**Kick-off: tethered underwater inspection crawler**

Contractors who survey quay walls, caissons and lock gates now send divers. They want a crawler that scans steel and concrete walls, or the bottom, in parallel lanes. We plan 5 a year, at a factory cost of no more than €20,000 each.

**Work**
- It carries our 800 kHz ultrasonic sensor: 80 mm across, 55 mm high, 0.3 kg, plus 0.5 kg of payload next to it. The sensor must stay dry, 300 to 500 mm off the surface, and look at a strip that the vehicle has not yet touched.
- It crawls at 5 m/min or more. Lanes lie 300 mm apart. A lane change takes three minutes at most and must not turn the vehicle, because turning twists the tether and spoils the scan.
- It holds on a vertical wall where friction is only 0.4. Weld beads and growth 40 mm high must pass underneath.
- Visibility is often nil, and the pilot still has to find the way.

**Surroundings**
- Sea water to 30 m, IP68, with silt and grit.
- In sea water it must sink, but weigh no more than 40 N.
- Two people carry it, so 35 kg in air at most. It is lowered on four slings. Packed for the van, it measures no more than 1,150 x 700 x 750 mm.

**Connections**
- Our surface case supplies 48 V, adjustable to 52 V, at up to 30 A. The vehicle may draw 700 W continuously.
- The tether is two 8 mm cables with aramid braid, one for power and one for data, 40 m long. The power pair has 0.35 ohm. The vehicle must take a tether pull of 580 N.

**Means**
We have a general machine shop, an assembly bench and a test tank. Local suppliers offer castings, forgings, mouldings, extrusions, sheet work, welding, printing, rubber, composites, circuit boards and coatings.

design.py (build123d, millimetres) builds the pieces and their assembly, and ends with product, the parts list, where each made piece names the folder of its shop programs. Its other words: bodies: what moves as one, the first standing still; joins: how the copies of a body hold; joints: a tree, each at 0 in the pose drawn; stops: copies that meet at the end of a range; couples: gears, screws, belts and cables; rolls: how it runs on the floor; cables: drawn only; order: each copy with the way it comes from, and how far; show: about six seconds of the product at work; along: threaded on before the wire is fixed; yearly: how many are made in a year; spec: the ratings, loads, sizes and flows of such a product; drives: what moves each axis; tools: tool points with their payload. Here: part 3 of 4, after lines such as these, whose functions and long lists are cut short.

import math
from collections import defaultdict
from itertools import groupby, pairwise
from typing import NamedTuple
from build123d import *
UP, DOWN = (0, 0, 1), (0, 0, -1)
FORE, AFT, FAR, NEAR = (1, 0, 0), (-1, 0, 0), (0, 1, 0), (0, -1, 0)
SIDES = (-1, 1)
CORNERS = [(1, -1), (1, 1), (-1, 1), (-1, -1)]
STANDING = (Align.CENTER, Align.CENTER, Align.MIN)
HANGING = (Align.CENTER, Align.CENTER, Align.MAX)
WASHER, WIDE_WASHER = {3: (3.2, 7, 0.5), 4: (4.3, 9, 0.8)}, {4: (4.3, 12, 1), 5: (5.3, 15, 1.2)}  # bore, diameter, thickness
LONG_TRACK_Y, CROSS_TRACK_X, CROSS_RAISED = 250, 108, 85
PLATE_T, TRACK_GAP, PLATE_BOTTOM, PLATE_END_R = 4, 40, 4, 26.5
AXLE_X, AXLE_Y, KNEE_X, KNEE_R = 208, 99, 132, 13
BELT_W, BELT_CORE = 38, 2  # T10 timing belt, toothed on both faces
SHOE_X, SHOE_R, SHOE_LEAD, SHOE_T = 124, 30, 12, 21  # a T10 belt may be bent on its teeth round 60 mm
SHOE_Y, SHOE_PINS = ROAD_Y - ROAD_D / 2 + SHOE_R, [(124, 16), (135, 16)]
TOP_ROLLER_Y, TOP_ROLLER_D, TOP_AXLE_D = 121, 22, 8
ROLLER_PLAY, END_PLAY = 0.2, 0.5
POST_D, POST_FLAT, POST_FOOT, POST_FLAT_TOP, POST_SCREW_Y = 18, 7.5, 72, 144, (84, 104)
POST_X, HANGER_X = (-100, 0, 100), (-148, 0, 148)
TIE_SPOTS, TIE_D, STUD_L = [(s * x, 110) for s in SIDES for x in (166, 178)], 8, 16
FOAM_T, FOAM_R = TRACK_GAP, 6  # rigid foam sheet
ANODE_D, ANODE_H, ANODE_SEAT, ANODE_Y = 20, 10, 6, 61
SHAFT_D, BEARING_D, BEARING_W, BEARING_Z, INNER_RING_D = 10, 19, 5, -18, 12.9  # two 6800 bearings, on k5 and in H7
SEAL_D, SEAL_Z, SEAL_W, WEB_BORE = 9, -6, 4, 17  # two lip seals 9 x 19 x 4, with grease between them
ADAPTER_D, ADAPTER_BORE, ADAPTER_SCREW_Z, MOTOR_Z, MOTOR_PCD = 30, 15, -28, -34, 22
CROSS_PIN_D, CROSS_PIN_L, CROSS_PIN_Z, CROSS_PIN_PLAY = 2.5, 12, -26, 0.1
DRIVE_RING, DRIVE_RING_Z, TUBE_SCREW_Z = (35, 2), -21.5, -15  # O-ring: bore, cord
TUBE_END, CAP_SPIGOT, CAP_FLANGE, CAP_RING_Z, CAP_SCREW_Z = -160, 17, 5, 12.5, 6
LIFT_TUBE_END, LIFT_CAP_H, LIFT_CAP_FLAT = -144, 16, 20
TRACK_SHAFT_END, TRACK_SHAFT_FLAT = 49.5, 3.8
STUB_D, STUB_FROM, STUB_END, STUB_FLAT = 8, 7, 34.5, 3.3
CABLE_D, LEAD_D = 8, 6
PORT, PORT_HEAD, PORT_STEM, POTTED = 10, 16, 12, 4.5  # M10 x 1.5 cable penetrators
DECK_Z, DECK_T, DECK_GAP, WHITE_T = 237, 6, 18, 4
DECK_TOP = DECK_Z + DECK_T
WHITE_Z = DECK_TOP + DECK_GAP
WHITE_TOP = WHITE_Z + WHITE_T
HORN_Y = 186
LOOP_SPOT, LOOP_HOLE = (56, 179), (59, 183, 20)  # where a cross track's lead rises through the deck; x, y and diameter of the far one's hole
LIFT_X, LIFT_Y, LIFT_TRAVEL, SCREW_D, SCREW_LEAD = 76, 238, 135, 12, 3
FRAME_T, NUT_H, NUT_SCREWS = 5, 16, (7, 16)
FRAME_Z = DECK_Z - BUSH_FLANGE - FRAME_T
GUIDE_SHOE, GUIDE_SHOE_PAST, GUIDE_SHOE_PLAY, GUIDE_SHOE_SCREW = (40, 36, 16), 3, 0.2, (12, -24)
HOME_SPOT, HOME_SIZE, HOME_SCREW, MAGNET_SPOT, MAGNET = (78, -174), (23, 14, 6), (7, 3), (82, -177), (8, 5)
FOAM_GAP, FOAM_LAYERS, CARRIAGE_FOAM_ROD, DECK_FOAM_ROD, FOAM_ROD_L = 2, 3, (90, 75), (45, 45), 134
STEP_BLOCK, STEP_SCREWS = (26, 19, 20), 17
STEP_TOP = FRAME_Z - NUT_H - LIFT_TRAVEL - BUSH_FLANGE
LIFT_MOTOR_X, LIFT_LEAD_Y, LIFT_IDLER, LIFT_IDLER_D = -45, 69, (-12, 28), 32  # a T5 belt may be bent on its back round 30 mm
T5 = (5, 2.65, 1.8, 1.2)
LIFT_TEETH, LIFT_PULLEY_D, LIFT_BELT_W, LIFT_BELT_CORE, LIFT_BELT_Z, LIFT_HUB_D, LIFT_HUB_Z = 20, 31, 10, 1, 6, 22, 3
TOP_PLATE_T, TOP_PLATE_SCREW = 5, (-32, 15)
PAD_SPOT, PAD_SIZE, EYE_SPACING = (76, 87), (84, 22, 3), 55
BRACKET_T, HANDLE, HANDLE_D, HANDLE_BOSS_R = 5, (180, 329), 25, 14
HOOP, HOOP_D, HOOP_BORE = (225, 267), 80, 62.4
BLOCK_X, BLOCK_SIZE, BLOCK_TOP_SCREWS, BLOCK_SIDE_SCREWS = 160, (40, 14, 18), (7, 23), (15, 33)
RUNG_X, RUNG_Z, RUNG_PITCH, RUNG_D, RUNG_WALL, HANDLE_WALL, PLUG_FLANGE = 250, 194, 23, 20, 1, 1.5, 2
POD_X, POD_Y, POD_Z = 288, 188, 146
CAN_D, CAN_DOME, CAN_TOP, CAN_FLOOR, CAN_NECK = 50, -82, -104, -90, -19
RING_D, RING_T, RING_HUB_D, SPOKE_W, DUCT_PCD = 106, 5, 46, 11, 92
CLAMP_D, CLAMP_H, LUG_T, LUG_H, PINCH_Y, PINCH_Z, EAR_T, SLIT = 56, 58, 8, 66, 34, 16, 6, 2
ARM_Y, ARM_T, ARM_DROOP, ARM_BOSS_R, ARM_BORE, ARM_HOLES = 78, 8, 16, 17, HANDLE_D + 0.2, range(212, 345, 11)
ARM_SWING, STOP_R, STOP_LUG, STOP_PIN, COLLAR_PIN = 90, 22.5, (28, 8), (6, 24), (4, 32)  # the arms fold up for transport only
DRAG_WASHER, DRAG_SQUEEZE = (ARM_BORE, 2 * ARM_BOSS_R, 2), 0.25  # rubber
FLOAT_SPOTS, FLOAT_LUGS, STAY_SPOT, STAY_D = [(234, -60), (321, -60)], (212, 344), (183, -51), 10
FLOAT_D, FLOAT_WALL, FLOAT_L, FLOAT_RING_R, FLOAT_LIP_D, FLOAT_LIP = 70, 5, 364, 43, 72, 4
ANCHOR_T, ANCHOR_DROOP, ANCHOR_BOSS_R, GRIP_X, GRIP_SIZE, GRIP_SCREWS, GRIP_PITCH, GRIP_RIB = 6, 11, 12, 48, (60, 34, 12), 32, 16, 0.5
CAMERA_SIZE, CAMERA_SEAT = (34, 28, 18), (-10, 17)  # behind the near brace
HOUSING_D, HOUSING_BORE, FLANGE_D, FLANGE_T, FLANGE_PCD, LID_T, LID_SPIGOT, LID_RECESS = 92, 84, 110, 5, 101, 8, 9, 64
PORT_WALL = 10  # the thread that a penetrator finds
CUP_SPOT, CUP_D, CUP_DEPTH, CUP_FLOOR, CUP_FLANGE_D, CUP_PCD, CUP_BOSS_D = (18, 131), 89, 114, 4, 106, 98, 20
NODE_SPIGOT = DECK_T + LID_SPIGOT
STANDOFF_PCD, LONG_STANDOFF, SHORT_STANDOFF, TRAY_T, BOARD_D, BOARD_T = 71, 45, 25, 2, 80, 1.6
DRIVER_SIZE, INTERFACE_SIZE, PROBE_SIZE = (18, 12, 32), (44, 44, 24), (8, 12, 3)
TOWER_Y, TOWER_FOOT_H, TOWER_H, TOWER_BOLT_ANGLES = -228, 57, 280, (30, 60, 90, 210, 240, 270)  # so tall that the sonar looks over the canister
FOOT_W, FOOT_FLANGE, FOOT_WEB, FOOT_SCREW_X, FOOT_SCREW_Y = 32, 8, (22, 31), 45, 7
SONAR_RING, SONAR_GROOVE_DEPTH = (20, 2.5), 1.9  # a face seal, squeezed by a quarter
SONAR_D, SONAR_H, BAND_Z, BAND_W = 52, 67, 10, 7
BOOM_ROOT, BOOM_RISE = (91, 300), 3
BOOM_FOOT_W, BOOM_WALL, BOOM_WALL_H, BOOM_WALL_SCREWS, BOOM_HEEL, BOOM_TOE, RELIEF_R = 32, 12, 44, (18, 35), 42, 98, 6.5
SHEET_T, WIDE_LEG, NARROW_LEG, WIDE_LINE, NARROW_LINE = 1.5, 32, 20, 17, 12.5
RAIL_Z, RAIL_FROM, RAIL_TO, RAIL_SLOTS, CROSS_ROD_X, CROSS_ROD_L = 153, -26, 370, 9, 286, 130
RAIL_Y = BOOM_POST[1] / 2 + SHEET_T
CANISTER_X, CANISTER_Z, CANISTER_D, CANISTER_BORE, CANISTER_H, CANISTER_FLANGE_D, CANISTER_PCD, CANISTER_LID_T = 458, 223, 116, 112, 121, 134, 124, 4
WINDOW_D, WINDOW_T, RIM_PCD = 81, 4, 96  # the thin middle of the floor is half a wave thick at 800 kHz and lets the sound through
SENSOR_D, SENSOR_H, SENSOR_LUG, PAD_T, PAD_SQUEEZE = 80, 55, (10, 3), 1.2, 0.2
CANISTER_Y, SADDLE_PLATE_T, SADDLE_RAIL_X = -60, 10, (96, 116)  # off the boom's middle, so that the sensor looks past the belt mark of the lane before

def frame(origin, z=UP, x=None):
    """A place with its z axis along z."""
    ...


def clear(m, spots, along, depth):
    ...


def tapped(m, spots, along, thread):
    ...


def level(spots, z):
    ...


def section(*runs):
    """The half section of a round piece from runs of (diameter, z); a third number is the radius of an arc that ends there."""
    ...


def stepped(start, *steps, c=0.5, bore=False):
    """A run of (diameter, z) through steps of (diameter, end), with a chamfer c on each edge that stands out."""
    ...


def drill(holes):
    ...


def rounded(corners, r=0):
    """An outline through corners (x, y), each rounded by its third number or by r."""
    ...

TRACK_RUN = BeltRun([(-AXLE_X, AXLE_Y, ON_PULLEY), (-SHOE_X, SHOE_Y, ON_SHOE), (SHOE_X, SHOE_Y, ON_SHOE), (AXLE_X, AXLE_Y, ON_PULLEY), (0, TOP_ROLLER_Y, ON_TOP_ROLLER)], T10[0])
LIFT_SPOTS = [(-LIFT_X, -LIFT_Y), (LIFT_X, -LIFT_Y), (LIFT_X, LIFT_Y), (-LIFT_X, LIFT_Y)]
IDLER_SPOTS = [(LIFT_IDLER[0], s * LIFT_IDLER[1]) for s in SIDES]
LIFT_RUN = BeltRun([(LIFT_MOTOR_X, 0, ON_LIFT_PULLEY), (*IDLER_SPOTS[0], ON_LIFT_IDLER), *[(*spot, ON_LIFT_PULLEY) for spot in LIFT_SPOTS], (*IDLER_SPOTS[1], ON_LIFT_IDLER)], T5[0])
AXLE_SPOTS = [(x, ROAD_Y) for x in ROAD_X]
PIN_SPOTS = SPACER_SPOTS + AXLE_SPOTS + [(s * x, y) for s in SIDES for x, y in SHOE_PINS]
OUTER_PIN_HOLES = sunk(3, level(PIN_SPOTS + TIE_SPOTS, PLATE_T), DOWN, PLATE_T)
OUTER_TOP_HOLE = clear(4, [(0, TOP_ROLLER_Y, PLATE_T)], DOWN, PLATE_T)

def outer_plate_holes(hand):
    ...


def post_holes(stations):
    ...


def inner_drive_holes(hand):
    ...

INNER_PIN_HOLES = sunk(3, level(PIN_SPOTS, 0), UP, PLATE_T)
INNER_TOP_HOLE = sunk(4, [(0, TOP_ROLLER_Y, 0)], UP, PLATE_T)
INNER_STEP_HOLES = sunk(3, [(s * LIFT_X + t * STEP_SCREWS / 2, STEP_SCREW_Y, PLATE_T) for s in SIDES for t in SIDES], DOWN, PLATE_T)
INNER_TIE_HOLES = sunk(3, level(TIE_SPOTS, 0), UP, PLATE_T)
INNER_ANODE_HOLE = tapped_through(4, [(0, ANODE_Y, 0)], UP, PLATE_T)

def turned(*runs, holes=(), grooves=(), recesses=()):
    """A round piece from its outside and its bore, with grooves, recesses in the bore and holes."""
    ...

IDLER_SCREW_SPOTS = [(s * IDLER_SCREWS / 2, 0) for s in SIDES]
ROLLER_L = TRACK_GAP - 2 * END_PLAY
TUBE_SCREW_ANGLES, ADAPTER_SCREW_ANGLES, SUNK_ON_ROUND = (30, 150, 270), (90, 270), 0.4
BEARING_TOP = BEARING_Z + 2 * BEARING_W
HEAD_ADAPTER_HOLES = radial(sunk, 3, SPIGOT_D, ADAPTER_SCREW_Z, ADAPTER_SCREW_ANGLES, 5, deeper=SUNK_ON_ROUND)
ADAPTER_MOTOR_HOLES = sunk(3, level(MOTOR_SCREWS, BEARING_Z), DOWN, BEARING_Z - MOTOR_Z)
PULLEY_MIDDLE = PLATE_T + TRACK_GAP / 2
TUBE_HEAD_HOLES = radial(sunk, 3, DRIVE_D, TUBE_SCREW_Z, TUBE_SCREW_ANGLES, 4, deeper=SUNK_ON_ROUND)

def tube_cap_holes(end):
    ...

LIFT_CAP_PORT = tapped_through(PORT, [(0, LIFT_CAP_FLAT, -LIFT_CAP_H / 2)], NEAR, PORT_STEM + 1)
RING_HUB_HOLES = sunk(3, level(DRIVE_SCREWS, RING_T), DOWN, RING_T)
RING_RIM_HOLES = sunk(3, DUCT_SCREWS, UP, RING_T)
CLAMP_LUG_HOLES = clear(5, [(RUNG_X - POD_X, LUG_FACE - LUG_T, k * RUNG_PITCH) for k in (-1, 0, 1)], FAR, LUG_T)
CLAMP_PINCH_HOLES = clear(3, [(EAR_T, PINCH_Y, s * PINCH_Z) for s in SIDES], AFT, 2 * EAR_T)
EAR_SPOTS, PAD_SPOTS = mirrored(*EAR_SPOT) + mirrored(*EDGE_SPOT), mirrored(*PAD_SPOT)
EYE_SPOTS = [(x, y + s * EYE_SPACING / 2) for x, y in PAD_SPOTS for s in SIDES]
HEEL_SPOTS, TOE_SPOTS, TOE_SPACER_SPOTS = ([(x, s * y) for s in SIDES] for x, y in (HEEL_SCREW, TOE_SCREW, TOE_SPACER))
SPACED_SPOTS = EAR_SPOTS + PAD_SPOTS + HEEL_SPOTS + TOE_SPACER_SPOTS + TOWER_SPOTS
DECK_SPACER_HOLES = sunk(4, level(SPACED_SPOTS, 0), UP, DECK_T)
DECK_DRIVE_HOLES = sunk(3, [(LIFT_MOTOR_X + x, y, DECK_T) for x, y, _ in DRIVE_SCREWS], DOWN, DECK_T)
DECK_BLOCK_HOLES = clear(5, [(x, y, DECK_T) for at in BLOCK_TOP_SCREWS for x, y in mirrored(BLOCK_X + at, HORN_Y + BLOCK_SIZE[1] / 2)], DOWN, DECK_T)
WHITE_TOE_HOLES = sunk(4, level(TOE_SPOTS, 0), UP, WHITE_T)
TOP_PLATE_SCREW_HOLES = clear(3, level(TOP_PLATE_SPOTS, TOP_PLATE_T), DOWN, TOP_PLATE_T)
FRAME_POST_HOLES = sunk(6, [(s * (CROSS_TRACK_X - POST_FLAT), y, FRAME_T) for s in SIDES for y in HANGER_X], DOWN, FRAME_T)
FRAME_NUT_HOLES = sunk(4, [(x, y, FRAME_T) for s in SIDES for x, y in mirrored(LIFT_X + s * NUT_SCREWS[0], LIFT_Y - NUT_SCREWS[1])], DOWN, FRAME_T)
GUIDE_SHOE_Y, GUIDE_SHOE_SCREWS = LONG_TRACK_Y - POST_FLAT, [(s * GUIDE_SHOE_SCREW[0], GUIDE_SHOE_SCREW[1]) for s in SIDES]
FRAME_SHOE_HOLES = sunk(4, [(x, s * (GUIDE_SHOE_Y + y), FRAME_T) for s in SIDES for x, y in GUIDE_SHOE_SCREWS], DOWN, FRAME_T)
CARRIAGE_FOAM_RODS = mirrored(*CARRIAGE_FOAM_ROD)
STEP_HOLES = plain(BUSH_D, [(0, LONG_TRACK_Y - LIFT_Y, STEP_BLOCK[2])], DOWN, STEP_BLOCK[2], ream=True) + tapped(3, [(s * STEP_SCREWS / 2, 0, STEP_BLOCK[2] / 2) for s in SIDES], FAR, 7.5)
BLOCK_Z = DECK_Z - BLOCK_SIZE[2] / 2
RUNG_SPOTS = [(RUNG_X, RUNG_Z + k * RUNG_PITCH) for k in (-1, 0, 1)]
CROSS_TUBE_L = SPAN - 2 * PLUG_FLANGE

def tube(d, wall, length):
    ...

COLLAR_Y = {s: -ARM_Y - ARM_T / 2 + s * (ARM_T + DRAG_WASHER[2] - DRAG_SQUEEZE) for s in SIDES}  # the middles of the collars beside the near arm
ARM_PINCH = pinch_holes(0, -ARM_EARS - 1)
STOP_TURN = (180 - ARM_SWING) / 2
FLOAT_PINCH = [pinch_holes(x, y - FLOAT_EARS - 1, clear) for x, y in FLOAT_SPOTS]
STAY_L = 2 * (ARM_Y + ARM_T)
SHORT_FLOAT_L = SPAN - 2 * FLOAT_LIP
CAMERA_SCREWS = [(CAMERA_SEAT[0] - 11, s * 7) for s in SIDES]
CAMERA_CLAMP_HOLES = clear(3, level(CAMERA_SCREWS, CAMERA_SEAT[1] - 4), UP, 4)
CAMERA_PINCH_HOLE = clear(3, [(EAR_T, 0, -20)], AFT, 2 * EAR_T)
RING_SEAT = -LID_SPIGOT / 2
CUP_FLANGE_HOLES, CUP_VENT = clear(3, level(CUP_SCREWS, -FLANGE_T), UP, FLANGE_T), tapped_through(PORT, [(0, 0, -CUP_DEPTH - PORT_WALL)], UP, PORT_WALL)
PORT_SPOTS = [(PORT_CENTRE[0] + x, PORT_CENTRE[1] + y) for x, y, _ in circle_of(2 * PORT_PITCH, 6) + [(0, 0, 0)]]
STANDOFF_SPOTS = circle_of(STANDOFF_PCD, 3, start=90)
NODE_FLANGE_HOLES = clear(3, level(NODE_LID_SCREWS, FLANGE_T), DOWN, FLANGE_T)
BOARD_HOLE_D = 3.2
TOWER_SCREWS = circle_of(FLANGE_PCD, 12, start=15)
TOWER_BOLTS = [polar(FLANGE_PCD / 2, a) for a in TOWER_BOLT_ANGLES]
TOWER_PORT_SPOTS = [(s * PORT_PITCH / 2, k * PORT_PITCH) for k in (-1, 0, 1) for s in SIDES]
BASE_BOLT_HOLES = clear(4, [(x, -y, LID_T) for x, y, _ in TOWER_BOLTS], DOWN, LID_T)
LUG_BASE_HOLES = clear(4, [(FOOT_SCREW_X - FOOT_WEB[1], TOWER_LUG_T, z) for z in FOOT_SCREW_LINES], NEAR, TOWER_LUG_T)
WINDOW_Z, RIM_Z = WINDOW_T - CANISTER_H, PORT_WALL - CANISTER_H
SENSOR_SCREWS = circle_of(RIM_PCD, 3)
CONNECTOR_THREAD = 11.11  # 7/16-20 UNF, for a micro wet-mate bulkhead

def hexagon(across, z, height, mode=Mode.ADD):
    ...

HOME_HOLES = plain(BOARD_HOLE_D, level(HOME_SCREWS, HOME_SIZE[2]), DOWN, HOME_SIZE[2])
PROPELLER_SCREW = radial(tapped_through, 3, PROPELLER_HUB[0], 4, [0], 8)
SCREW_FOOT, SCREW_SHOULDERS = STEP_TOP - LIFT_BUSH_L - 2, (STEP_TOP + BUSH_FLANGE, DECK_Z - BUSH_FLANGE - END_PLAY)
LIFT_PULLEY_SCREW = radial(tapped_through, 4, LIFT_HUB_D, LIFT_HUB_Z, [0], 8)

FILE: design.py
def make_lift_pulley():
    top = LIFT_BELT_Z + LIFT_BELT_W
    with BuildPart() as pulley:
        revolve(section(stepped(0, (LIFT_HUB_D, LIFT_BELT_Z - 1), (LIFT_PULLEY_D + 3, LIFT_BELT_Z), (LIFT_PULLEY_D, top), c=0), [(STUB_D, 0), (STUB_D, top)]), Axis.Z)
        with BuildSketch(Plane.XY.offset(LIFT_BELT_Z)):
            with PolarLocations(LIFT_PULLEY_D / 2, LIFT_TEETH):
                Rectangle(2 * T5[3] + 0.6, T5[1] + 0.3)
        extrude(amount=top, mode=Mode.SUBTRACT)
        drill(LIFT_PULLEY_SCREW)
    return pulley.part


def make_lift_belt():
    with BuildPart() as belt:
        with BuildSketch():
            with BuildLine():
                for (start, _, wrap), (end, *_) in pairwise(LIFT_RUN.legs + [(LIFT_RUN.length,)]):
                    ThreePointArc(*[LIFT_RUN.spot(start + f * wrap, -LIFT_BELT_CORE / 2) for f in (0, 0.5, 1)])
                    Line(*[LIFT_RUN.spot(s, -LIFT_BELT_CORE / 2) for s in (start + wrap, end)])
            make_face()
            Polygon(*LIFT_RUN.toothed(T5, LIFT_BELT_CORE, 1), align=None, mode=Mode.SUBTRACT)
        extrude(amount=LIFT_BELT_W)
    return belt.part


EYE_H, EYE_SHANK = 13, 15


def make_eye_bolt():
    with BuildPart() as bolt:
        revolve(section([(5, -EYE_SHANK), (5, 0), (12, 0), (12, 2), (7, 5)]), Axis.Z)
        with Locations((0, 0, EYE_H)):
            Torus(8.5, 2, rotation=(90, 0, 0))
    return bolt.part


def make_standoff(length):
    """Hexagonal, M3 male above z = 0 and female at its far end."""
    with BuildPart() as standoff:
        hexagon(5.5, -length, length)
        Cylinder(1.5, 6, align=STANDING)
        drill(tapped(3, [(0, 0, -length)], UP, 7))
    return standoff.part


def make_grommet(hole, plate, bore):
    return turned(stepped(-1.5, (hole + 2, 0), (hole, plate), (hole + 2, plate + 1.5), c=0), [(bore, -1.5), (bore, plate + 1.5)])


def make_driver():
    """A potted module on a heat spreader."""
    with BuildPart() as module:
        Box(*DRIVER_SIZE, align=STANDING)
        fillet(module.edges().filter_by(Axis.Z), 2)
    return module.part


def make_interface_unit():
    """A stack of cards on a round carrier."""
    with BuildPart() as unit:
        with BuildSketch():
            Circle(BOARD_D / 2)
            with Locations(*STANDOFF_SPOTS):
                Circle(BOARD_HOLE_D / 2, mode=Mode.SUBTRACT)
        extrude(amount=-BOARD_T)
        with Locations((0, 0, -BOARD_T)):
            Box(*INTERFACE_SIZE, align=HANGING)
    return unit.part


SONAR_ROOM = (16, SONAR_H - 4)


def make_sonar():
    return turned([(PORT, -PORT_STEM), (PORT, 0), (SONAR_D, 0), (SONAR_D, SONAR_H - 2), (SONAR_D - 4, SONAR_H, 2)],
                  [(6.06, -PORT_STEM), (6.06, SONAR_ROOM[0]), (SONAR_D - 6, SONAR_ROOM[0]), (SONAR_D - 6, SONAR_ROOM[1]), (0, SONAR_ROOM[1]), (0, SONAR_H)])


def make_sonar_transducer():
    """Turns inside the sonar's oil-filled cap."""
    with BuildPart() as head:
        with Locations((0, 0, 4.1)):
            Cylinder(3, SONAR_ROOM[0] + 6, align=STANDING)
        with Locations((0, 0, SONAR_ROOM[0] + 8)):
            Box(38, 10, 30, align=STANDING)
    return head.part


def make_sonar_band():
    return tube(SONAR_D + 1.6, 0.8, BAND_W)


SLEEVE_THREAD, SLEEVE_Z, SLEEVE_H, CONNECTOR_STEM, CONNECTOR_NUT = 12.7, 12, 34, 13, (17.5, 6.4)


def make_bulkhead_connector():
    with BuildPart() as connector:
        revolve(section([(CONNECTOR_THREAD, -CONNECTOR_STEM), (CONNECTOR_THREAD, 0), (SLEEVE_THREAD, 0), (SLEEVE_THREAD, SLEEVE_Z + 12)]), Axis.Z)
        hexagon(15, 0, SLEEVE_Z)
    return connector.part


def make_connector_nut():
    with BuildPart() as nut:
        hexagon(CONNECTOR_NUT[0], 0, CONNECTOR_NUT[1])
        Hole(CONNECTOR_THREAD / 2)
    return nut.part


def make_locking_plug():
    with BuildPart() as plug_body:
        revolve(section([(21, 0), (21, SLEEVE_H - 1), (19, SLEEVE_H)], [(SLEEVE_THREAD, 0), (SLEEVE_THREAD, 13), (0, 13), (0, SLEEVE_H)]), Axis.Z)
        with Locations((0, 0, SLEEVE_H / 2)), PolarLocations(10.8, 12):
            Cylinder(1.2, SLEEVE_H, align=STANDING, mode=Mode.SUBTRACT)
    return plug_body.part


SENSOR_Z = WINDOW_Z + PAD_T - PAD_SQUEEZE
SENSOR_HOLES = clear(3, level(SENSOR_SCREWS, RIM_Z - SENSOR_Z + SENSOR_LUG[1]), DOWN, SENSOR_LUG[1])


def make_sensor():
    """Three lugs hold its face on a gel pad, which carries the sound and gives way as the window bows."""
    with BuildPart() as sensor:
        revolve(section(stepped(0, (SENSOR_D, SENSOR_H - 25), (SENSOR_D - 20, SENSOR_H), c=1)), Axis.Z)
        with BuildSketch(Plane.XY.offset(RIM_Z - SENSOR_Z)):
            with PolarLocations(RIM_PCD / 4, len(SENSOR_SCREWS)):
                SlotCenterToCenter(RIM_PCD / 2, SENSOR_LUG[0])
        extrude(amount=SENSOR_LUG[1])
        drill(SENSOR_HOLES)
    return sensor.part


def make_coupling_pad():
    return turned(stepped(0, (SENSOR_D, PAD_T), c=0))


CAMERA_THREADS = tapped(3, [(x - CAMERA_SEAT[0], y, 0) for x, y in CAMERA_SCREWS], UP, 6)


def make_camera():
    with BuildPart() as camera:
        Box(*CAMERA_SIZE, align=STANDING)
        fillet(camera.edges().filter_by(Axis.X), 4)
        with Locations(frame((CAMERA_SIZE[0] / 2, 0, CAMERA_SIZE[2] / 2), FORE)):
            Cylinder(8, 6, align=STANDING)
            with Locations((0, 0, 6)):
                Cylinder(6, 2, align=HANGING, mode=Mode.SUBTRACT)
        drill(CAMERA_THREADS)
    return camera.part


CLIP_RISE = 7


def make_cable_clip():
    with BuildPart() as clip:
        Box(14, 15, 2 * CLIP_RISE, align=STANDING)
        fillet(clip.edges().filter_by(Axis.X).group_by(Axis.Z)[-1], 5)
        with Locations(frame((0, 0, CLIP_RISE), FORE)):
            Hole(CABLE_D / 2 + 0.5)
    return clip.part


ROUND_RAIL = [(0, 0, 3), (-WIDE_LEG, 0, 0), (-WIDE_LEG, -SHEET_T, 0), (-SHEET_T, -NARROW_LEG, 0), (0, -NARROW_LEG, 0)]
ROUND_TETHER = [(sx * (CABLE_D / 2 + 0.2), sy * (CABLE_D + 0.2), CABLE_D / 2) for sx, sy in CORNERS]


def make_cable_tie(inside):
    with BuildPart() as tie:
        with BuildSketch(Plane.YZ):
            add(rounded(inside))
            offset(amount=1.2)
            with Locations((inside[0][0] + 1, inside[0][1] + 1)):
                RectangleRounded(7, 7, 1)
            add(rounded(inside), mode=Mode.SUBTRACT)
        extrude(amount=2.4, both=True)
    return tie.part


# Where each copy stands, on which body, and in which order it goes in. Screws in tapped metal are set in threadlocker, but for those that hold a setting,
# a lid or an outer track plate, which take anti-corrosion paste: a track's pins thus stay on its inner plate when it is opened.

places, bodies = defaultdict(list), defaultdict(list, frame=[])
joins, joints, stops, couples, drives, groups, named = [], [], [], [], [], [], {}
OVER = Rot(180, 0, 0)


def numbers(vector):
    return [round(v, 4) for v in Vector(vector)]


def spot(place, *at):
    return numbers((place * Pos(*at or (0, 0, 0))).position)


def heading(place, way=UP):
    return numbers((place * Pos(*way)).position - place.position)


def copy(name, place, body="frame"):
    places[name].append(place)
    bodies[body].append(f"{name}-{len(places[name])}")
    return bodies[body][-1]


def put(steps, copies, way, travel=40):
    steps.append({"put": copies, "from": list(way), "travel": travel})


def fit(steps, name, spots, body="frame", travel=40, way=UP):
    """Puts a copy at each spot; each comes from the side way of its own."""
    labels = [copy(name, place, body) for place in spots]
    for side, alike in groupby(zip(labels, spots), key=lambda pair: heading(pair[1], way)):
        put(steps, [label for label, _ in alike], side, travel)
    return labels


def length_of(screw_name):
    return int(screw_name.rpartition("x")[2])


def screw(steps, name, place, holes, body="frame", deeper=0):
    """A screw in each hole of the piece at place."""
    return fit(steps, name, [place * hole.mouth * Pos(0, 0, -deeper) for hole in holes], body, travel=length_of(name) + 2)


def swing_in(steps, name, spots):
    """Screws between the two flanges of the tower come in from the side; a ball-ended key follows them."""
    for place in spots:
        x, y, _ = spot(place)
        steps.append({"put": [copy(name, place)], "path": [heading(place, (0, 0, length_of(name) + 1)), numbers((x, y - TOWER_Y, 0))]})


def locked(screws, piece):
    """Screws that turn with a shaft, in either direction, take the strong grade of threadlocker."""
    joins.extend([label, piece, "glue"] for label in screws)


def end_screw(steps, name, place):
    """A wide washer and a screw on the end of the shaft of the drive name."""
    fit(steps, "Wide washer M4", [place], name, 10)
    locked(fit(steps, "Button screw M4x8", [place * Pos(0, 0, WIDE_WASHER[4][2])], name, 10), named[name]["shaft"])


def on_washers(steps, name, m, spots, body="frame", travel=12):
    """A screw or nut on a washer at each spot."""
    fit(steps, f"Washer M{m}", spots, body, travel)
    return fit(steps, name, [place * Pos(0, 0, WASHER[m][2]) for place in spots], body, travel)


def anode(steps, place, body="frame"):
    """Its screw bonds it to the bare thread below."""
    fit(steps, "Anode", [place], body, 12)
    fit(steps, "Cap screw M4x10", [place * Pos(0, 0, ANODE_SEAT)], body, 16)


def hang_foam(steps, layers, blocks, rods, holder, body):
    """Layers of foam on rods that hang from the plate holder; blocks and rods are places on its underside."""
    drop = len(layers) * FOAM_T
    rod = "Float rod" if len(layers) == FOAM_LAYERS else "Short float rod"
    locked(fit(steps, rod, [place * Pos(0, 0, FRAME_T) for place in rods], body, FRAME_T + 2, DOWN), holder)
    for k, name in enumerate(layers, 1):
        fit(steps, name, [place * Pos(0, 0, -k * FOAM_T) for place in blocks], body, FOAM_ROD_L + 40, DOWN)
    fit(steps, "Wide washer M4", [place * Pos(0, 0, -drop) * OVER for place in rods], body, 12)
    fit(steps, "Nut M4", [place * Pos(0, 0, -drop - WIDE_WASHER[4][2]) * OVER for place in rods], body, 12)


def aside(name, steps):
    groups.append({"group": name, "steps": steps})
    return [f"@{name}"]


def hinge(name, on, place, axis, **more):
    joints.append({"name": name, "type": "hinge", "on": on, "moves": name, "at": spot(place), "axis": list(axis), **more})


def sealed_head(name, place, body, motor, shaft_name):
    """Motor, shaft, bearings and seals in a drive head; the shaft turns as the body name. Its bearings are pressed on before it meets the motor."""
    steps, spindle, head_steps, on_motor = [], [], [], place * Pos(0, 0, MOTOR_Z)
    case, output = copy(motor, on_motor, body), copy(f"{motor} shaft", on_motor, name)
    put(steps, [case, output], heading(place))
    fit(steps, "Motor adapter", [place], body)
    screw(steps, "Sunk screw M3x20", place, ADAPTER_MOTOR_HOLES, body)
    shaft, = fit(spindle, shaft_name, [place], name)
    rings = [(copy("Bearing inner ring", at, name), copy("Bearing outer ring", at, body)) for at in (place * Pos(0, 0, BEARING_Z + k * BEARING_W) for k in (0, 1))]
    for pair in rings:
        put(spindle, list(pair), heading(place), 75)
    fit(spindle, "Circlip", [place * Pos(0, 0, BEARING_TOP)], name, 65)
    put(steps, aside(f"{name} spindle", spindle), heading(place))
    if motor == "Thruster motor":
        joins.append([*fit(steps, "Cross pin", [place * frame((0, 0, CROSS_PIN_Z), FORE)], name, 25), output, "press"])
    head, = fit(head_steps, "Drive head", [place], body)
    fit(head_steps, "Drive O-ring", [place * Pos(0, 0, DRIVE_RING_Z)], body, 20, DOWN)
    put(steps, aside(f"{name} head", head_steps), heading(place), 90)
    screw(steps, "Sunk screw M3x10", place, HEAD_ADAPTER_HOLES, body, SUNK_ON_ROUND)
    for k in (0, 1):
        joins.append([*fit(steps, "Lip seal", [place * Pos(0, 0, SEAL_Z + k * SEAL_W)], body, 60), head, "press"])
    joins.extend([inner, shaft, "press"] for inner, _ in rings)
    named[name] = {"motor": [case, output], "shaft": shaft, "place": place}
    return steps


def geared_drive(name, place, body):
    """A track's lead leaves on the axis, the lift's at the side."""
    lift = name == "lift motor"
    shaft, pipe, cap, end = ("Lift shaft", "Lift tube", "Lift cap", LIFT_TUBE_END) if lift else ("Track shaft", "Drive tube", "Drive cap", TUBE_END)
    steps, cap_steps, at_cap = sealed_head(name, place, body, "Gearmotor", shaft), [], place * Pos(0, 0, end)
    port = at_cap * (LIFT_CAP_PORT[0].mouth if lift else Pos(0, 0, -CAP_FLANGE) * OVER)
    named[name]["port"] = port
    fit(steps, pipe, [place], body, 135, DOWN)
    screw(steps, "Sunk screw M3x6", place, TUBE_HEAD_HOLES, body, SUNK_ON_ROUND)
    fit(cap_steps, cap, [at_cap], body)
    fit(cap_steps, "Drive O-ring", [at_cap * Pos(0, 0, CAP_RING_Z)], body, 20)
    fit(cap_steps, "Penetrator", [port], body, 16)
    put(steps, aside(f"{name} cap", cap_steps), heading(place, DOWN), 25)
    screw(steps, "Sunk screw M3x6", place, tube_cap_holes(end), body, SUNK_ON_ROUND)
    return aside(f"{name} drive", steps)


def hand_of(name):
    return -1 if name == "far track" else 1


def drive_place(module, hand):
    return module * Pos(-hand * AXLE_X, AXLE_Y, 0) * Rot(0, 0, 180 * (hand > 0))


def between_plates(module, width, hand):
    """The place of what is so wide and lies midway between the plates; end for end if hand is -1."""
    return module * Pos(0, 0, PULLEY_MIDDLE) * Rot(0, 180 * (hand < 0), 0) * Pos(0, 0, -width / 2)


def track_back(name, module, body, post_name, stations):
    """The inner plate with all that is screwed to it."""
    steps, inside, hand = [], module * Pos(0, 0, PLATE_T), hand_of(name)
    fit(steps, "Inner plate" if hand > 0 else "Far inner plate", [module], body)
    fit(steps, "Track pin", [inside * Pos(*at) for at in PIN_SPOTS], body)
    screw(steps, "Sunk screw M3x10", module, INNER_PIN_HOLES, body)
    fit(steps, "Top axle", [inside * Pos(0, TOP_ROLLER_Y)], body)
    screw(steps, "Sunk screw M4x12", module, INNER_TOP_HOLE, body)
    fit(steps, "Idler axle", [inside * Pos(hand * AXLE_X, AXLE_Y)], body)
    on_washers(steps, "Button screw M3x10", 3, [module * Pos(hand * AXLE_X + x, AXLE_Y) * OVER for x, _ in IDLER_SCREW_SPOTS], body)
    fit(steps, post_name, [module * frame((x, POST_FOOT, -POST_FLAT), FAR, UP) for x in stations], body, 20, AFT)
    screw(steps, "Sunk screw M4x12", module, post_holes(stations), body)
    anode(steps, module * INNER_ANODE_HOLE[0].mouth, body)
    put(steps, geared_drive(name, drive_place(module, hand), body), heading(module, DOWN), 60)
    screw(steps, "Sunk screw M3x10", module, inner_drive_holes(hand), body)
    return steps


# The halves of each track that hold foam: 1 is that of the idler, which on the long tracks is the front
FLOATED = {"near track": [1], "far track": [1], "front cross track": [1, -1], "rear cross track": [1]}

def track_front(steps, name, module, body, axis):
    """Wheels, shoes, foam, belt and outer plate."""
    hand, outer = hand_of(name), module * Pos(0, 0, PLATE_T + TRACK_GAP)
    wheels, on_shaft = between_plates(module, ROLLER_L, hand), drive_place(module, hand)
    pulley, = fit(steps, "Drive pulley", [wheels * Pos(-AXLE_X, AXLE_Y)], name, 50, (0, 0, hand))
    locked(fit(steps, "Set screw M5x10", [on_shaft * frame((TRACK_SHAFT_FLAT + 10, 0, PULLEY_MIDDLE), FORE)], name, 14), pulley)
    hinge(name, body, on_shaft * Pos(0, 0, PULLEY_MIDDLE), axis)
    followers = [("idler", "Idler pulley", Pos(AXLE_X, AXLE_Y) * Rot(0, 0, TRACK_RUN.clock(3) + 180)), ("top roller", "Top roller", Pos(0, TOP_ROLLER_Y))]
    followers += [(f"roller {k}", "Road roller", Pos(*at)) for k, at in enumerate(AXLE_SPOTS, 1)]
    belt = copy("Track belt", between_plates(module, BELT_W, hand), body)
    for role, piece, at in followers:
        wheel, = fit(steps, piece, [wheels * at], f"{name} {role}", 50, (0, 0, hand))
        hinge(f"{name} {role}", body, wheels * at * Pos(0, 0, ROLLER_L / 2), axis)
        couples.append({"follows": f"{name} {role}", "drive": name, "between": [wheel, pulley], "belt": belt, "crossed": piece == "Top roller"})
    for s in SIDES:
        fit(steps, "Belt shoe", [between_plates(module, ROLLER_L, s) * Pos(SHOE_X, SHOE_Y)], body, 50, (0, 0, s))
    for half in FLOATED[name]:
        fit(steps, "Track float", [between_plates(module, FOAM_T, hand * half)], body, 50, (0, 0, hand * half))
    put(steps, [belt], heading(module), 50)
    plate, = fit(steps, "Outer plate" if hand > 0 else "Far outer plate", [outer], body, 20)
    screw(steps, "Sunk screw M3x10", outer, OUTER_PIN_HOLES, body)
    screw(steps, "Button screw M4x12", outer, OUTER_TOP_HOLE, body)
    on_washers(steps, "Button screw M3x10", 3, [outer * Pos(hand * AXLE_X + x, AXLE_Y, PLATE_T) for x, _ in IDLER_SCREW_SPOTS], body)
    bush, = fit(steps, "Track bush", [outer * outer_plate_holes(hand)[-1].mouth], body, 12)
    if body == "frame":  # a cross track's shaft ends flush, to pass the tie rods
        end_screw(steps, name, on_shaft * Pos(0, 0, TRACK_SHAFT_END))
    joins.append([bush, plate, "press"])
    named[name]["pulley"] = pulley
    # 2.7 N m at 40 rpm: 113 N and 0.1 m/s at the belt; the peak is the driver's current limit
    drives.append({"joint": name, "by": named[name]["motor"], "rated": 2.7, "peak": 4.5, "speed": 240, "brake": False})


def module_place(turn, out, up=0):
    return Rot(0, 0, turn) * frame((0, -out, up), NEAR, FORE)


def tie_pins(steps, module, body):
    fit(steps, "Track pin", [module * Pos(*at, PLATE_T) for at in TIE_SPOTS], body, 12)


def running_gear(steps):
    """The two long tracks; studs through their inner plates join each tie rod to a pin."""
    modules = {"near track": module_place(0, LONG_TRACK_Y), "far track": module_place(180, LONG_TRACK_Y)}
    for name, module in modules.items():
        back = track_back(name, module, "frame", "Deck post", POST_X)
        for s in SIDES:
            on_block = module * frame((s * LIFT_X, STEP_TOP - STEP_BLOCK[2], 0), FAR, FORE)
            block, = fit(back, "Step block", [on_block], travel=20, way=FAR)
            joins.append([*fit(back, "Lift bush", [on_block * STEP_HOLES[0].mouth], travel=12), block, "press"])
            named["step bush"] = joins[-1][0]
        screw(back, "Sunk screw M3x10", module, INNER_STEP_HOLES)
        put(steps, aside(f"{name} back", back), heading(module), 220)
        if name == "near track":
            fit(steps, "Tie rod", [module * Pos(*at) * OVER for at in TIE_SPOTS])
        fit(steps, "Tie stud", [module * Pos(*at, (PLATE_T + STUD_L) / 2) for at in TIE_SPOTS], travel=STUD_L)
        tie_pins(steps, module, "frame")
    for name, module in modules.items():
        track_front(steps, name, module, "frame", FAR)


def carriage():
    """The two cross tracks hang from a frame that rides on the four lead screws, guided by the middle deck posts."""
    steps, on_frame = [], Pos(0, 0, FRAME_Z)
    named["carriage frame"], = fit(steps, "Carriage frame", [on_frame], "carriage")
    for k, (x, y) in enumerate(LIFT_SPOTS, 1):
        name, turn = f"lead screw {k}", lift_turn(k)
        nut = copy("Lift nut", Pos(x, y, FRAME_Z) * Rot(0, 0, 180 * (y > 0)), "carriage")
        lead = copy("Lead screw", Pos(x, y, SCREW_SHOULDERS[0]) * turn, name)
        put(steps, [nut, lead], DOWN, 50)
        hinge(name, "frame", Pos(x, y, DECK_Z), UP)
        named[name] = {"screw": lead, "nut": nut}
    couples.append({"follows": "lead screw 1", "drive": "lift", "ratio": -360 / SCREW_LEAD, "between": list(named["lead screw 1"].values()), "unit": True})
    fit(steps, "Guide shoe", [Rot(0, 0, turn) * Pos(0, GUIDE_SHOE_Y, FRAME_Z - GUIDE_SHOE[2]) for turn in (0, 180)], "carriage", 20, DOWN)
    screw(steps, "Sunk screw M4x14", on_frame, FRAME_NUT_HOLES + FRAME_SHOE_HOLES, "carriage")
    joins.append([*fit(steps, "Magnet", [on_frame * Pos(*MAGNET_SPOT)], "carriage", 8), named["carriage frame"], "glue"])  # potted over with the same resin
    for name, turn in (("front cross track", 90), ("rear cross track", 270)):
        module = module_place(turn, CROSS_TRACK_X, CROSS_RAISED)
        track = track_back(name, module, "carriage", "Carriage post", HANGER_X)
        tie_pins(track, module, "carriage")
        screw(track, "Sunk screw M3x10", module, INNER_TIE_HOLES, "carriage")
        track_front(track, name, module, "carriage", AFT)
        put(steps, aside(name, track), DOWN, 160)
    screw(steps, "Sunk screw M6x16", on_frame, FRAME_POST_HOLES, "carriage")
    hang_foam(steps, ["Carriage float"] * (FOAM_LAYERS - 1), [on_frame * Rot(0, 0, turn) for turn in (0, 180)], [on_frame * Pos(*at) for at in CARRIAGE_FOAM_RODS], named["carriage frame"], "carriage")
    # Once the cross tracks are down, the rest of the stroke lifts the vehicle, and its long tracks stand 50 mm off the ground
    joints.insert(0, {"name": "lift", "type": "slide", "on": "frame", "moves": "carriage", "at": [0, 0, FRAME_Z], "axis": list(UP), "range": [-LIFT_TRAVEL, 0]})
    return aside("carriage", steps)


def lift_turn(k):
    """Turns lead screw k so that its pulley meshes with the belt, with the set screw facing out."""
    tooth, pitch = LIFT_RUN.clock(k + 1), 360 / LIFT_TEETH
    return Rot(0, 0, tooth + round((math.copysign(90, LIFT_SPOTS[k - 1][1]) - tooth) / pitch) * pitch)


def corner(sx, sy):
    """Takes what is drawn for the front near corner to another one, by a half turn."""
    return {(1, -1): Rot(0, 0, 0), (1, 1): OVER, (-1, 1): Rot(0, 0, 180), (-1, -1): Rot(0, 180, 0)}[sx, sy]


def block_place(sx, sy):
    return Pos(sx * BLOCK_X, sy * HORN_Y, BLOCK_Z) * corner(sx, sy)


HOME = Pos(*HOME_SPOT, DECK_TOP)


def black_deck():
    steps, on_deck = [], Pos(0, 0, DECK_Z)
    named["black deck"], = fit(steps, "Black deck", [on_deck])
    bushes = fit(steps, "Lift bush", [Pos(x, y, DECK_Z) * OVER for x, y in LIFT_SPOTS], travel=12)
    joins.extend([bush, named["black deck"], "press"] for bush in bushes)
    named["deck bush"] = bushes[0]
    put(steps, [copy("Corner block", block_place(*c)) for c in CORNERS], DOWN, 20)
    screw(steps, "Cap screw M5x16", on_deck, DECK_BLOCK_HOLES)
    fit(steps, "Deck spacer", [Pos(x, y, DECK_TOP) for x, y in SPACED_SPOTS + IDLER_SPOTS], travel=20)
    screw(steps, "Sunk screw M4x12", on_deck, DECK_SPACER_HOLES)
    on_washers(steps, "Button screw M4x12", 4, [Pos(x, y, DECK_Z) * OVER for x, y in IDLER_SPOTS], travel=14)
    fit(steps, "Deck grommet", [on_deck * Pos(*LOOP_HOLE[:2])], travel=12)
    fit(steps, "Home switch", [HOME], travel=10)
    screw(steps, "Button screw M3x10", HOME, HOME_HOLES)
    put(steps, geared_drive("lift motor", Pos(LIFT_MOTOR_X, 0, DECK_Z), "frame"), DOWN, 50)
    screw(steps, "Sunk screw M3x10", on_deck, DECK_DRIVE_HOLES)
    return aside("black deck", steps)


def lift_belt(steps):
    seats = {"lift motor": Pos(LIFT_MOTOR_X, 0), **{f"lead screw {k}": Pos(x, y) * lift_turn(k) for k, (x, y) in enumerate(LIFT_SPOTS, 1)}}
    pulleys, belt = {}, copy("Lift belt", Pos(0, 0, DECK_Z + STUB_FROM + LIFT_BELT_Z))
    for name, seat in seats.items():
        seat = Pos(0, 0, DECK_Z + STUB_FROM) * seat
        pulleys[name], = fit(steps, "Lift pulley", [seat], name, 35)
        locked(fit(steps, "Set screw M4x6", [seat * frame((STUB_FLAT + 6, 0, LIFT_HUB_Z), FORE)], name, 10), pulleys[name])
    hinge("lift motor", "frame", Pos(LIFT_MOTOR_X, 0, DECK_TOP), UP)
    couples.extend({"follows": name, "drive": "lead screw 1", "between": [pulleys[name], pulleys["lead screw 1"]], "belt": belt} for name in seats if name != "lead screw 1")
    for k, (x, y) in enumerate(IDLER_SPOTS, 1):
        idler, = fit(steps, "Lift idler", [Pos(x, y, DECK_TOP + END_PLAY)], f"lift idler {k}", 25)
        hinge(f"lift idler {k}", "frame", Pos(x, y, DECK_TOP + DECK_GAP / 2), UP)
        couples.append({"follows": f"lift idler {k}", "drive": "lift motor", "between": [idler, pulleys["lift motor"]], "belt": belt, "crossed": True})
    put(steps, [belt], UP, 25)
    # Of 2.7 N m, the belt's bushes and idlers take 0.9; the rest gives 650 N on screws of 3 mm lead at an efficiency of 0.18, and the thread locks itself.
    # The driver allows no more, to spare belt and carriage. The home switch shuts just under the upper stop, and the encoder counts the height from there.
    drives.append({"joint": "lift", "by": named["lift motor"]["motor"], "rated": 650, "peak": 650, "speed": 2, "brake": False})


def node_place(side):
    return Pos(CUP_SPOT[0], side * CUP_SPOT[1], DECK_TOP) * Rot(0, 0, 180 * (side > 0))


# What each socket of the two node housings leads to, in the order of PORT_SPOTS
NODE_PORTS = {-1: ["home switch", "link", "near track", "front cross track", "thruster 4", "thruster 1", "tower"],
              1: ["far track", "lift motor", "link", "tether", "thruster 2", "thruster 3", "rear cross track"]}
BRANCHES = {-1: ["near track", "thruster 4", "front cross track", "thruster 1"], 1: ["far track", "thruster 2", "lift motor", "thruster 3", "rear cross track"]}
TOWER_FITTINGS = {"tether": "Signal socket", "canister": "Large penetrator", "node": "Penetrator", "camera": "Signal socket", "vent": "Vent plug", "depth": "Depth sensor"}
TRAY_Z = -NODE_SPIGOT - LONG_STANDOFF - TRAY_T
BOARD_Z = TRAY_Z - LONG_STANDOFF - BOARD_T
INTERFACE_Z = -LID_SPIGOT - SHORT_STANDOFF


def node_port(side, use):
    return node_place(side) * Pos(*PORT_SPOTS[NODE_PORTS[side].index(use)], FLANGE_T)


def rating(use):
    return "Power" if use.split()[0] in ("thruster", "link", "tether") else "Signal"


def node_housing(steps, side):
    place, name = node_place(side), "near node" if side < 0 else "far node"
    inner, outer, on_cup = [], [], place * Pos(0, 0, -DECK_T)
    fit(inner, "Node lid", [place])
    fit(inner, "Housing O-ring", [on_cup * Pos(0, 0, RING_SEAT)], travel=15, way=DOWN)
    for use in NODE_PORTS[side]:
        fit(inner, f"{rating(use)} socket", [node_port(side, use)], travel=16)
    fit(inner, "Long standoff", [place * Pos(*at) for at in level(STANDOFF_SPOTS, -NODE_SPIGOT)], travel=10, way=DOWN)
    tray_steps = []
    tray, = fit(tray_steps, "Driver tray", [place * Pos(0, 0, TRAY_Z)])
    for use, at in zip(NODE_PORTS[side], PORT_SPOTS):
        if use in BRANCHES[side]:
            joins.append([*fit(tray_steps, "Thruster controller" if "thruster" in use else "Motor driver", [place * Pos(*at, TRAY_Z + TRAY_T)]), tray, "glue"])
        else:
            fit(tray_steps, "Grommet", [place * Pos(*at, TRAY_Z)], travel=10)
    put(inner, aside(f"{name} tray", tray_steps), DOWN, 50)
    fit(inner, "Long standoff", [place * Pos(*at) for at in level(STANDOFF_SPOTS, TRAY_Z)], travel=10, way=DOWN)
    fit(inner, "Node board", [place * Pos(0, 0, BOARD_Z)], travel=10, way=DOWN)
    fit(inner, "Cap screw M3x6", [place * Pos(*at) * OVER for at in level(STANDOFF_SPOTS, BOARD_Z)], travel=8)
    put(steps, aside(f"{name} lid", inner), UP, 120)
    screw(steps, "Cap screw M3x10", place, NODE_FLANGE_HOLES)
    fit(outer, "Node cup", [on_cup])
    fit(outer, "Vent plug", [on_cup * CUP_VENT[0].mouth], travel=16)
    put(steps, aside(f"{name} cup", outer), DOWN, 115)
    screw(steps, "Cap screw M3x10", on_cup, CUP_FLANGE_HOLES)


BOOM_FOOT_PLACE = frame((BOOM_ROOT[0], BOOM_FOOT_W / 2, WHITE_TOP), NEAR, FORE)


def white_deck(steps):
    deck_steps, on_top = [], Pos(0, 0, WHITE_TOP)
    fit(deck_steps, "White deck", [Pos(0, 0, WHITE_Z)])
    put(deck_steps, [copy("Boom foot", BOOM_FOOT_PLACE)], UP)
    screw(deck_steps, "Sunk screw M4x12", Pos(0, 0, WHITE_Z), WHITE_TOE_HOLES)
    fit(deck_steps, "Eye pad", [Pos(x, y, WHITE_TOP) for x, y in PAD_SPOTS])
    fit(deck_steps, "Eye bolt", [Pos(x, y, WHITE_TOP + PAD_SIZE[2]) for x, y in EYE_SPOTS], travel=EYE_SHANK + 2)
    fit(deck_steps, "Nut M5", [Pos(x, y, WHITE_Z) * OVER for x, y in EYE_SPOTS], travel=12)
    put(steps, aside("white deck", deck_steps), UP)
    fit(steps, "Cap screw M4x12", [Pos(x, y, WHITE_TOP) for x, y in EAR_SPOTS + TOE_SPACER_SPOTS], travel=14)
    fit(steps, "Cap screw M4x20", [Pos(x, y, WHITE_TOP + FOOT_FLANGE) for x, y in HEEL_SPOTS], travel=22)
    fit(steps, "Button screw M4x16", [Pos(x, y, WHITE_TOP + PAD_SIZE[2]) for x, y in PAD_SPOTS], travel=18)
    plate, = fit(steps, "Bearing plate", [on_top])
    joins.append([*fit(steps, "Lift bush", [Pos(LIFT_MOTOR_X, 0, WHITE_TOP + TOP_PLATE_T)], travel=12), plate, "press"])
    end_screw(steps, "lift motor", named["lift motor"]["place"] * Pos(0, 0, STUB_END))
    screw(steps, "Cap screw M3x8", on_top, TOP_PLATE_SCREW_HOLES)
    fit(steps, "Cap screw M4x16", [Pos(x, y, WHITE_TOP + TOP_PLATE_T) for x, y in IDLER_SPOTS], travel=18)


def thruster(k, sx, sy):
    name, place = f"thruster {k}", frame((sx * POD_X, sy * POD_Y, POD_Z), DOWN, (sx, 0, 0))
    steps, can_steps = sealed_head(name, place, "frame", "Thruster motor", "Stub shaft"), []
    named[name]["can"], = fit(can_steps, "Thruster can", [place])
    named[name]["port"] = place * Pos(0, 0, CAN_TOP) * OVER
    fit(can_steps, "Penetrator", [named[name]["port"]], travel=16)
    put(steps, aside(f"{name} can", can_steps), heading(place, DOWN), 85)
    screw(steps, "Sunk screw M3x6", place, TUBE_HEAD_HOLES, deeper=SUNK_ON_ROUND)
    fit(steps, "Spoked ring", [place])
    screw(steps, "Sunk screw M3x10", place, RING_HUB_HOLES)
    propeller, = fit(steps, "Right propeller" if sx * sy > 0 else "Left propeller", [place * Pos(0, 0, STUB_FROM)], name)
    locked(fit(steps, "Set screw M3x8", [place * frame((STUB_FLAT + 8, 0, STUB_FROM + PROPELLER_SCREW[0].at[2]), FORE)], name, 10), propeller)
    end_screw(steps, name, place * Pos(0, 0, STUB_END))
    fit(steps, "Duct", [place * Pos(0, 0, RING_T)])
    screw(steps, "Sunk screw M3x12", place, RING_RIM_HOLES)
    hinge(name, "frame", place, UP)
    # The propeller takes the rated torque at about 3400 rpm, and then pushes with about 28 N either way
    drives.append({"joint": name, "by": named[name]["motor"], "rated": 0.25, "peak": 0.4, "speed": 25200, "brake": False})
    return aside(name, steps)


def across(x, y, z, side=1):
    """A place whose z axis points to that side of the vehicle."""
    return frame((x, y, z), (0, side, 0), FORE)


def closed_tube(steps, name, end_name, place, length, past=0):
    """A tube across the vehicle, with its middle at place and a cap or plug bonded into each end."""
    pipe, = fit(steps, name, [place * Pos(0, 0, -length / 2)])
    joins.extend([end, pipe, "glue"] for end in fit(steps, end_name, [place * turn * Pos(0, 0, length / 2 + past) for turn in (OVER, Rot(0, 0, 0))], travel=30))
    return pipe


def arm_place(y):
    """x runs down the arm, z toward the far side from y."""
    return frame((-HANDLE[0], y, HANDLE[1]), FAR, (-math.cos(math.radians(ARM_DROOP)), 0, -math.sin(math.radians(ARM_DROOP))))


def collar_place(y):
    return arm_place(y) * Rot(0, 0, -STOP_TURN)


def float_arms(steps, handle):
    """The arms turn on the rear handle when their pinch screws are slack. Two pinned collars stop the near one, and press rubber washers on it so that it can't drop."""
    near, arm = -ARM_Y - ARM_T, []

    def collar(side):
        place = collar_place(COLLAR_Y[side] - ARM_T / 2)
        label, = fit(steps, "Stop collar", [place], travel=130, way=DOWN)
        joins.append([*fit(steps, "Collar pin", [place * frame((0, 0, ARM_T / 2), NEAR)]), label, "press"])
        return label

    inner = collar(1)
    fit(steps, "Drag washer", [arm_place(-ARM_Y)], travel=130, way=DOWN)
    named["near arm"], = fit(arm, "Float arm", [arm_place(near)], "float arms")
    stop, = fit(arm, "Stop pin", [arm_place(near + (ARM_T - STOP_PIN[1]) / 2) * Pos(STOP_R, 0, 0)], "float arms", 20)
    joins.append([stop, named["near arm"], "press"])
    put(steps, aside("near arm", arm), NEAR, 130)
    screw(steps, "Cap screw M4x16", arm_place(near), ARM_PINCH[:1], "float arms")
    fit(steps, "Drag washer", [arm_place(near - DRAG_WASHER[2])], travel=130, way=DOWN)
    collar(-1)
    fit(steps, "Float arm", [arm_place(ARM_Y)], "float arms", 130)
    screw(steps, "Cap screw M4x16", arm_place(ARM_Y), ARM_PINCH[:1], "float arms")
    hinge("float arms", "frame", arm_place(near + ARM_T / 2), FAR, range=[0, ARM_SWING], holds_by=[named["near arm"], handle])
    stops.extend({"joint": "float arms", "at": at, "between": [stop, inner]} for at in (0, ARM_SWING))


def float_pair():
    steps, clamps, body = [], [], "float arms"
    centres = [spot(arm_place(0), *at) for at in FLOAT_SPOTS]
    for s, y in zip(SIDES, (-ARM_Y - 2 * ARM_T, ARM_Y + ARM_T)):
        clamps.append(copy("Float clamp", arm_place(y), body))
        put(steps, clamps[-1:], (0, s, 0), 120)
        if s < 0:
            tubes = [fit(steps, name, [across(x, -FLOAT_L / 2, z)], body, 120)[0] for name, (x, _, z) in zip(("Float tube", "Fender tube"), centres)]
            fit(steps, "Float stay", [arm_place(-STAY_L / 2) * Pos(*STAY_SPOT)], body)
        fit(steps, "Button screw M4x16", [arm_place(s * (STAY_L / 2 + ARM_T)) * frame((*STAY_SPOT, 0), (0, 0, s))], body, 18)
        for head, tip in FLOAT_PINCH[::-1]:
            screw(steps, "Cap screw M4x22", arm_place(y), [head], body)
            fit(steps, "Nut M4", [arm_place(y) * tip.mouth], body, 10)
    for pipe, (x, _, z) in zip(tubes, centres):
        joins.extend([cap, pipe, "glue"] for cap in fit(steps, "Float cap", [across(x, s * FLOAT_L / 2, z, s) for s in SIDES], body, 20))
        joins.extend([clamp, pipe, "clamp"] for clamp in clamps)
    return aside("float pair", steps)


ANCHOR = across(HANDLE[0], HORN_Y, HANDLE[1]) * Rot(0, 0, ANCHOR_DROOP)
GRIP = ANCHOR * Pos(GRIP_X, 0, ANCHOR_T + GRIP_SIZE[2])


def end_frame(sx):
    """Two brackets with their tubes and thrusters; the front one carries the camera and the tethers' anchor, the rear one the floats."""
    end, steps = "front" if sx > 0 else "rear", []
    put(steps, [copy("Corner bracket", frame((sx * HOOP[0], -HORN_Y + BRACKET_T * (sx > 0), HOOP[1]), (0, -sx, 0), (sx, 0, 0)))], NEAR)
    for k, (x, z) in enumerate(RUNG_SPOTS, 1):
        rung = []
        closed_tube(rung, "Rung", "Rung plug", across(sx * x, 0, z), CROSS_TUBE_L, PLUG_FLANGE)
        put(steps, aside(f"{end} rung {k}", rung), FAR)
    bar = []
    handle = closed_tube(bar, "Front handle" if sx > 0 else "Rear handle", "Handle plug", across(HANDLE[0], 0, HANDLE[1]) if sx > 0 else collar_place(0), CROSS_TUBE_L, PLUG_FLANGE)
    if sx > 0:
        on_handle = Pos(HANDLE[0], -14, HANDLE[1])
        joins.append([*fit(bar, "Camera clamp", [on_handle], travel=200, way=NEAR), handle, "clamp"])
        screw(bar, "Cap screw M3x18", on_handle, CAMERA_PINCH_HOLE)
        fit(bar, "Nut M3", [on_handle * CAMERA_PINCH_HOLE[0].mouth * Pos(0, 0, -2 * EAR_T) * OVER], travel=10)
        named["camera"] = on_handle * Pos(CAMERA_SEAT[0], 0, CAMERA_SEAT[1])
        fit(bar, "Camera", [named["camera"]])
        screw(bar, "Cap screw M3x8", on_handle, CAMERA_CLAMP_HOLES)
    else:
        float_arms(bar, handle)
        short = []
        closed_tube(short, "Short float tube", "Short float cap", across(-HOOP[0], 0, HOOP[1]), SHORT_FLOAT_L)
        put(steps, aside("short float", short), FAR)
    put(steps, aside(f"{end} handle", bar), FAR)
    put(steps, [copy("Corner bracket", frame((sx * HOOP[0], HORN_Y - BRACKET_T * (sx < 0), HOOP[1]), (0, -sx, 0), (sx, 0, 0)))], FAR)
    for sy in SIDES:
        k, on_clamp = CORNERS.index((sx, sy)) + 1, Pos(sx * POD_X, sy * POD_Y, RUNG_Z) * corner(sx, sy)
        if (sx, sy) == (1, 1):
            named["anchor"], = fit(steps, "Tether anchor", [ANCHOR], travel=10)
            fit(steps, "Button screw M8x20", [ANCHOR * Pos(0, 0, ANCHOR_T)], travel=22)
        else:
            fit(steps, "Button screw M8x16", [across(sx * HANDLE[0], sy * HORN_Y, HANDLE[1], sy)], travel=18)
        clamp, = fit(steps, "Thruster clamp", [on_clamp], way=NEAR)
        screw(steps, "Button screw M5x25", on_clamp, CLAMP_LUG_HOLES)
        put(steps, thruster(k, sx, sy), DOWN, 120)
        screw(steps, "Cap screw M3x18", on_clamp, CLAMP_PINCH_HOLES)
        fit(steps, "Nut M3", [on_clamp * hole.mouth * Pos(0, 0, -2 * EAR_T) * OVER for hole in CLAMP_PINCH_HOLES], travel=8)
        joins.append([clamp, named[f"thruster {k}"]["can"], "clamp"])
    if sx < 0:
        put(steps, float_pair(), heading(arm_place(0), FORE), 220)
        for s in SIDES:
            on_washers(steps, "Cap screw M4x25", 4, [arm_place(s * (ARM_Y + 2 * ARM_T)) * frame((x, 0, 0), (0, 0, s)) for x in FLOAT_LUGS], "float arms", 27)
            fit(steps, "Nut M4", [arm_place(s * ARM_Y) * frame((x, 0, 0), (0, 0, -s)) for x in FLOAT_LUGS], "float arms", 10)
    return aside(f"{end} frame", steps)


TOWER_Z = WHITE_TOP + TOWER_FOOT_H + LID_T
TOWER_BASE, TOWER_TOP = Pos(0, TOWER_Y, TOWER_Z) * OVER, Pos(0, TOWER_Y, TOWER_Z + TOWER_H)


PROBE = TOWER_BASE * Pos(0, 0, LID_T - PORT_WALL) * OVER
LUG_PLACES = [frame((s * FOOT_WEB[1], TOWER_Y - s * FOOT_W / 2, TOWER_Z - LID_T), (0, s, 0), (s, 0, 0)) for s in SIDES]


def tower_port(use):
    return TOWER_BASE * Pos(*TOWER_PORT_SPOTS[list(TOWER_FITTINGS).index(use)], LID_T)


def tower():
    """The upright housing, with the sonar on its lid."""
    steps, lid_steps = [], []
    base, = fit(steps, "Tower base", [TOWER_BASE])
    fit(steps, "Housing O-ring", [TOWER_BASE * Pos(0, 0, RING_SEAT)], travel=15, way=DOWN)
    for use, fitting in TOWER_FITTINGS.items():
        fit(steps, fitting, [tower_port(use)], travel=16)
    for place in LUG_PLACES:
        put(steps, [copy("Tower lug", place)], DOWN, 20)
        screw(steps, "Cap screw M4x10", place, LUG_BASE_HOLES)
    joins.append([*fit(steps, "Leak probe", [PROBE], travel=15), base, "glue"])
    fit(steps, "Short standoff", [TOWER_BASE * Pos(*at) for at in level(STANDOFF_SPOTS, -LID_SPIGOT)], travel=10, way=DOWN)
    fit(steps, "Interface unit", [TOWER_BASE * Pos(0, 0, INTERFACE_Z)], way=DOWN)
    fit(steps, "Cap screw M3x6", [TOWER_BASE * Pos(*at) * OVER for at in level(STANDOFF_SPOTS, INTERFACE_Z - BOARD_T)], travel=8)
    fit(steps, "Tower tube", [Pos(0, TOWER_Y, TOWER_Z)], travel=70)
    swing_in(steps, "Cap screw M3x12", [Pos(x, TOWER_Y + y, TOWER_Z + FLANGE_T) for x, y, _ in TOWER_SCREWS])
    for x, y, _ in TOWER_BOLTS:
        steps.append({"put": [copy("Nut M4", Pos(x, TOWER_Y + y, TOWER_Z + FLANGE_T) * Rot(0, 0, math.degrees(math.atan2(y, x)) + 30))], "path": [[0, 0, 8], numbers((x, y, 0))]})
    screw(steps, "Cap screw M4x20", TOWER_BASE, BASE_BOLT_HOLES)
    fit(lid_steps, "Tower lid", [TOWER_TOP])
    fit(lid_steps, "Housing O-ring", [TOWER_TOP * Pos(0, 0, RING_SEAT)], travel=15, way=DOWN)
    on_lid = TOWER_TOP * Pos(0, 0, LID_T)
    fit(lid_steps, "Sonar O-ring", [on_lid * Pos(0, 0, SONAR_RING[1] / 2 - SONAR_GROOVE_DEPTH)], travel=8)
    sonar = [copy("Sonar", on_lid), copy("Sonar transducer", on_lid, "sonar scan")]
    put(lid_steps, sonar, UP, 16)
    joins.append([*fit(lid_steps, "Sonar band", [on_lid * Pos(0, 0, BAND_Z)], travel=70), sonar[0], "clamp"])
    put(steps, aside("tower lid", lid_steps), UP, 20)
    fit(steps, "Cap screw M3x18", [on_lid * Pos(*at) for at in TOWER_SCREWS], travel=20)
    for x, y, _ in TOWER_SCREWS:
        steps.append({"put": [copy("Nut M3", TOWER_TOP * Pos(x, y, -FLANGE_T) * OVER)], "path": [[0, 0, -8], numbers((x, y, 0))]})
    hinge("sonar scan", "frame", on_lid, UP)
    drives.append({"joint": "sonar scan", "by": sonar, "rated": 0.02, "peak": 0.04, "speed": 90, "brake": False})
    return aside("tower", steps)


BOOM = Pos(BOOM_ROOT[0], 0, BOOM_ROOT[1]) * Rot(0, -BOOM_RISE, 0)
CANISTER = BOOM * Pos(CANISTER_X, CANISTER_Y, CANISTER_Z)
CLIP_X, TIE_STATIONS = 66, {-1: [304], 1: [80, 304]}
TETHER_TIE = Pos(474, 74, 222) * Rot(0, 45, 0) * Rot(0, 0, 5)


def rail_place(side):
    return BOOM * Pos(0, side * RAIL_Y, RAIL_Z) * Rot(90 * (side > 0), 0, 0)
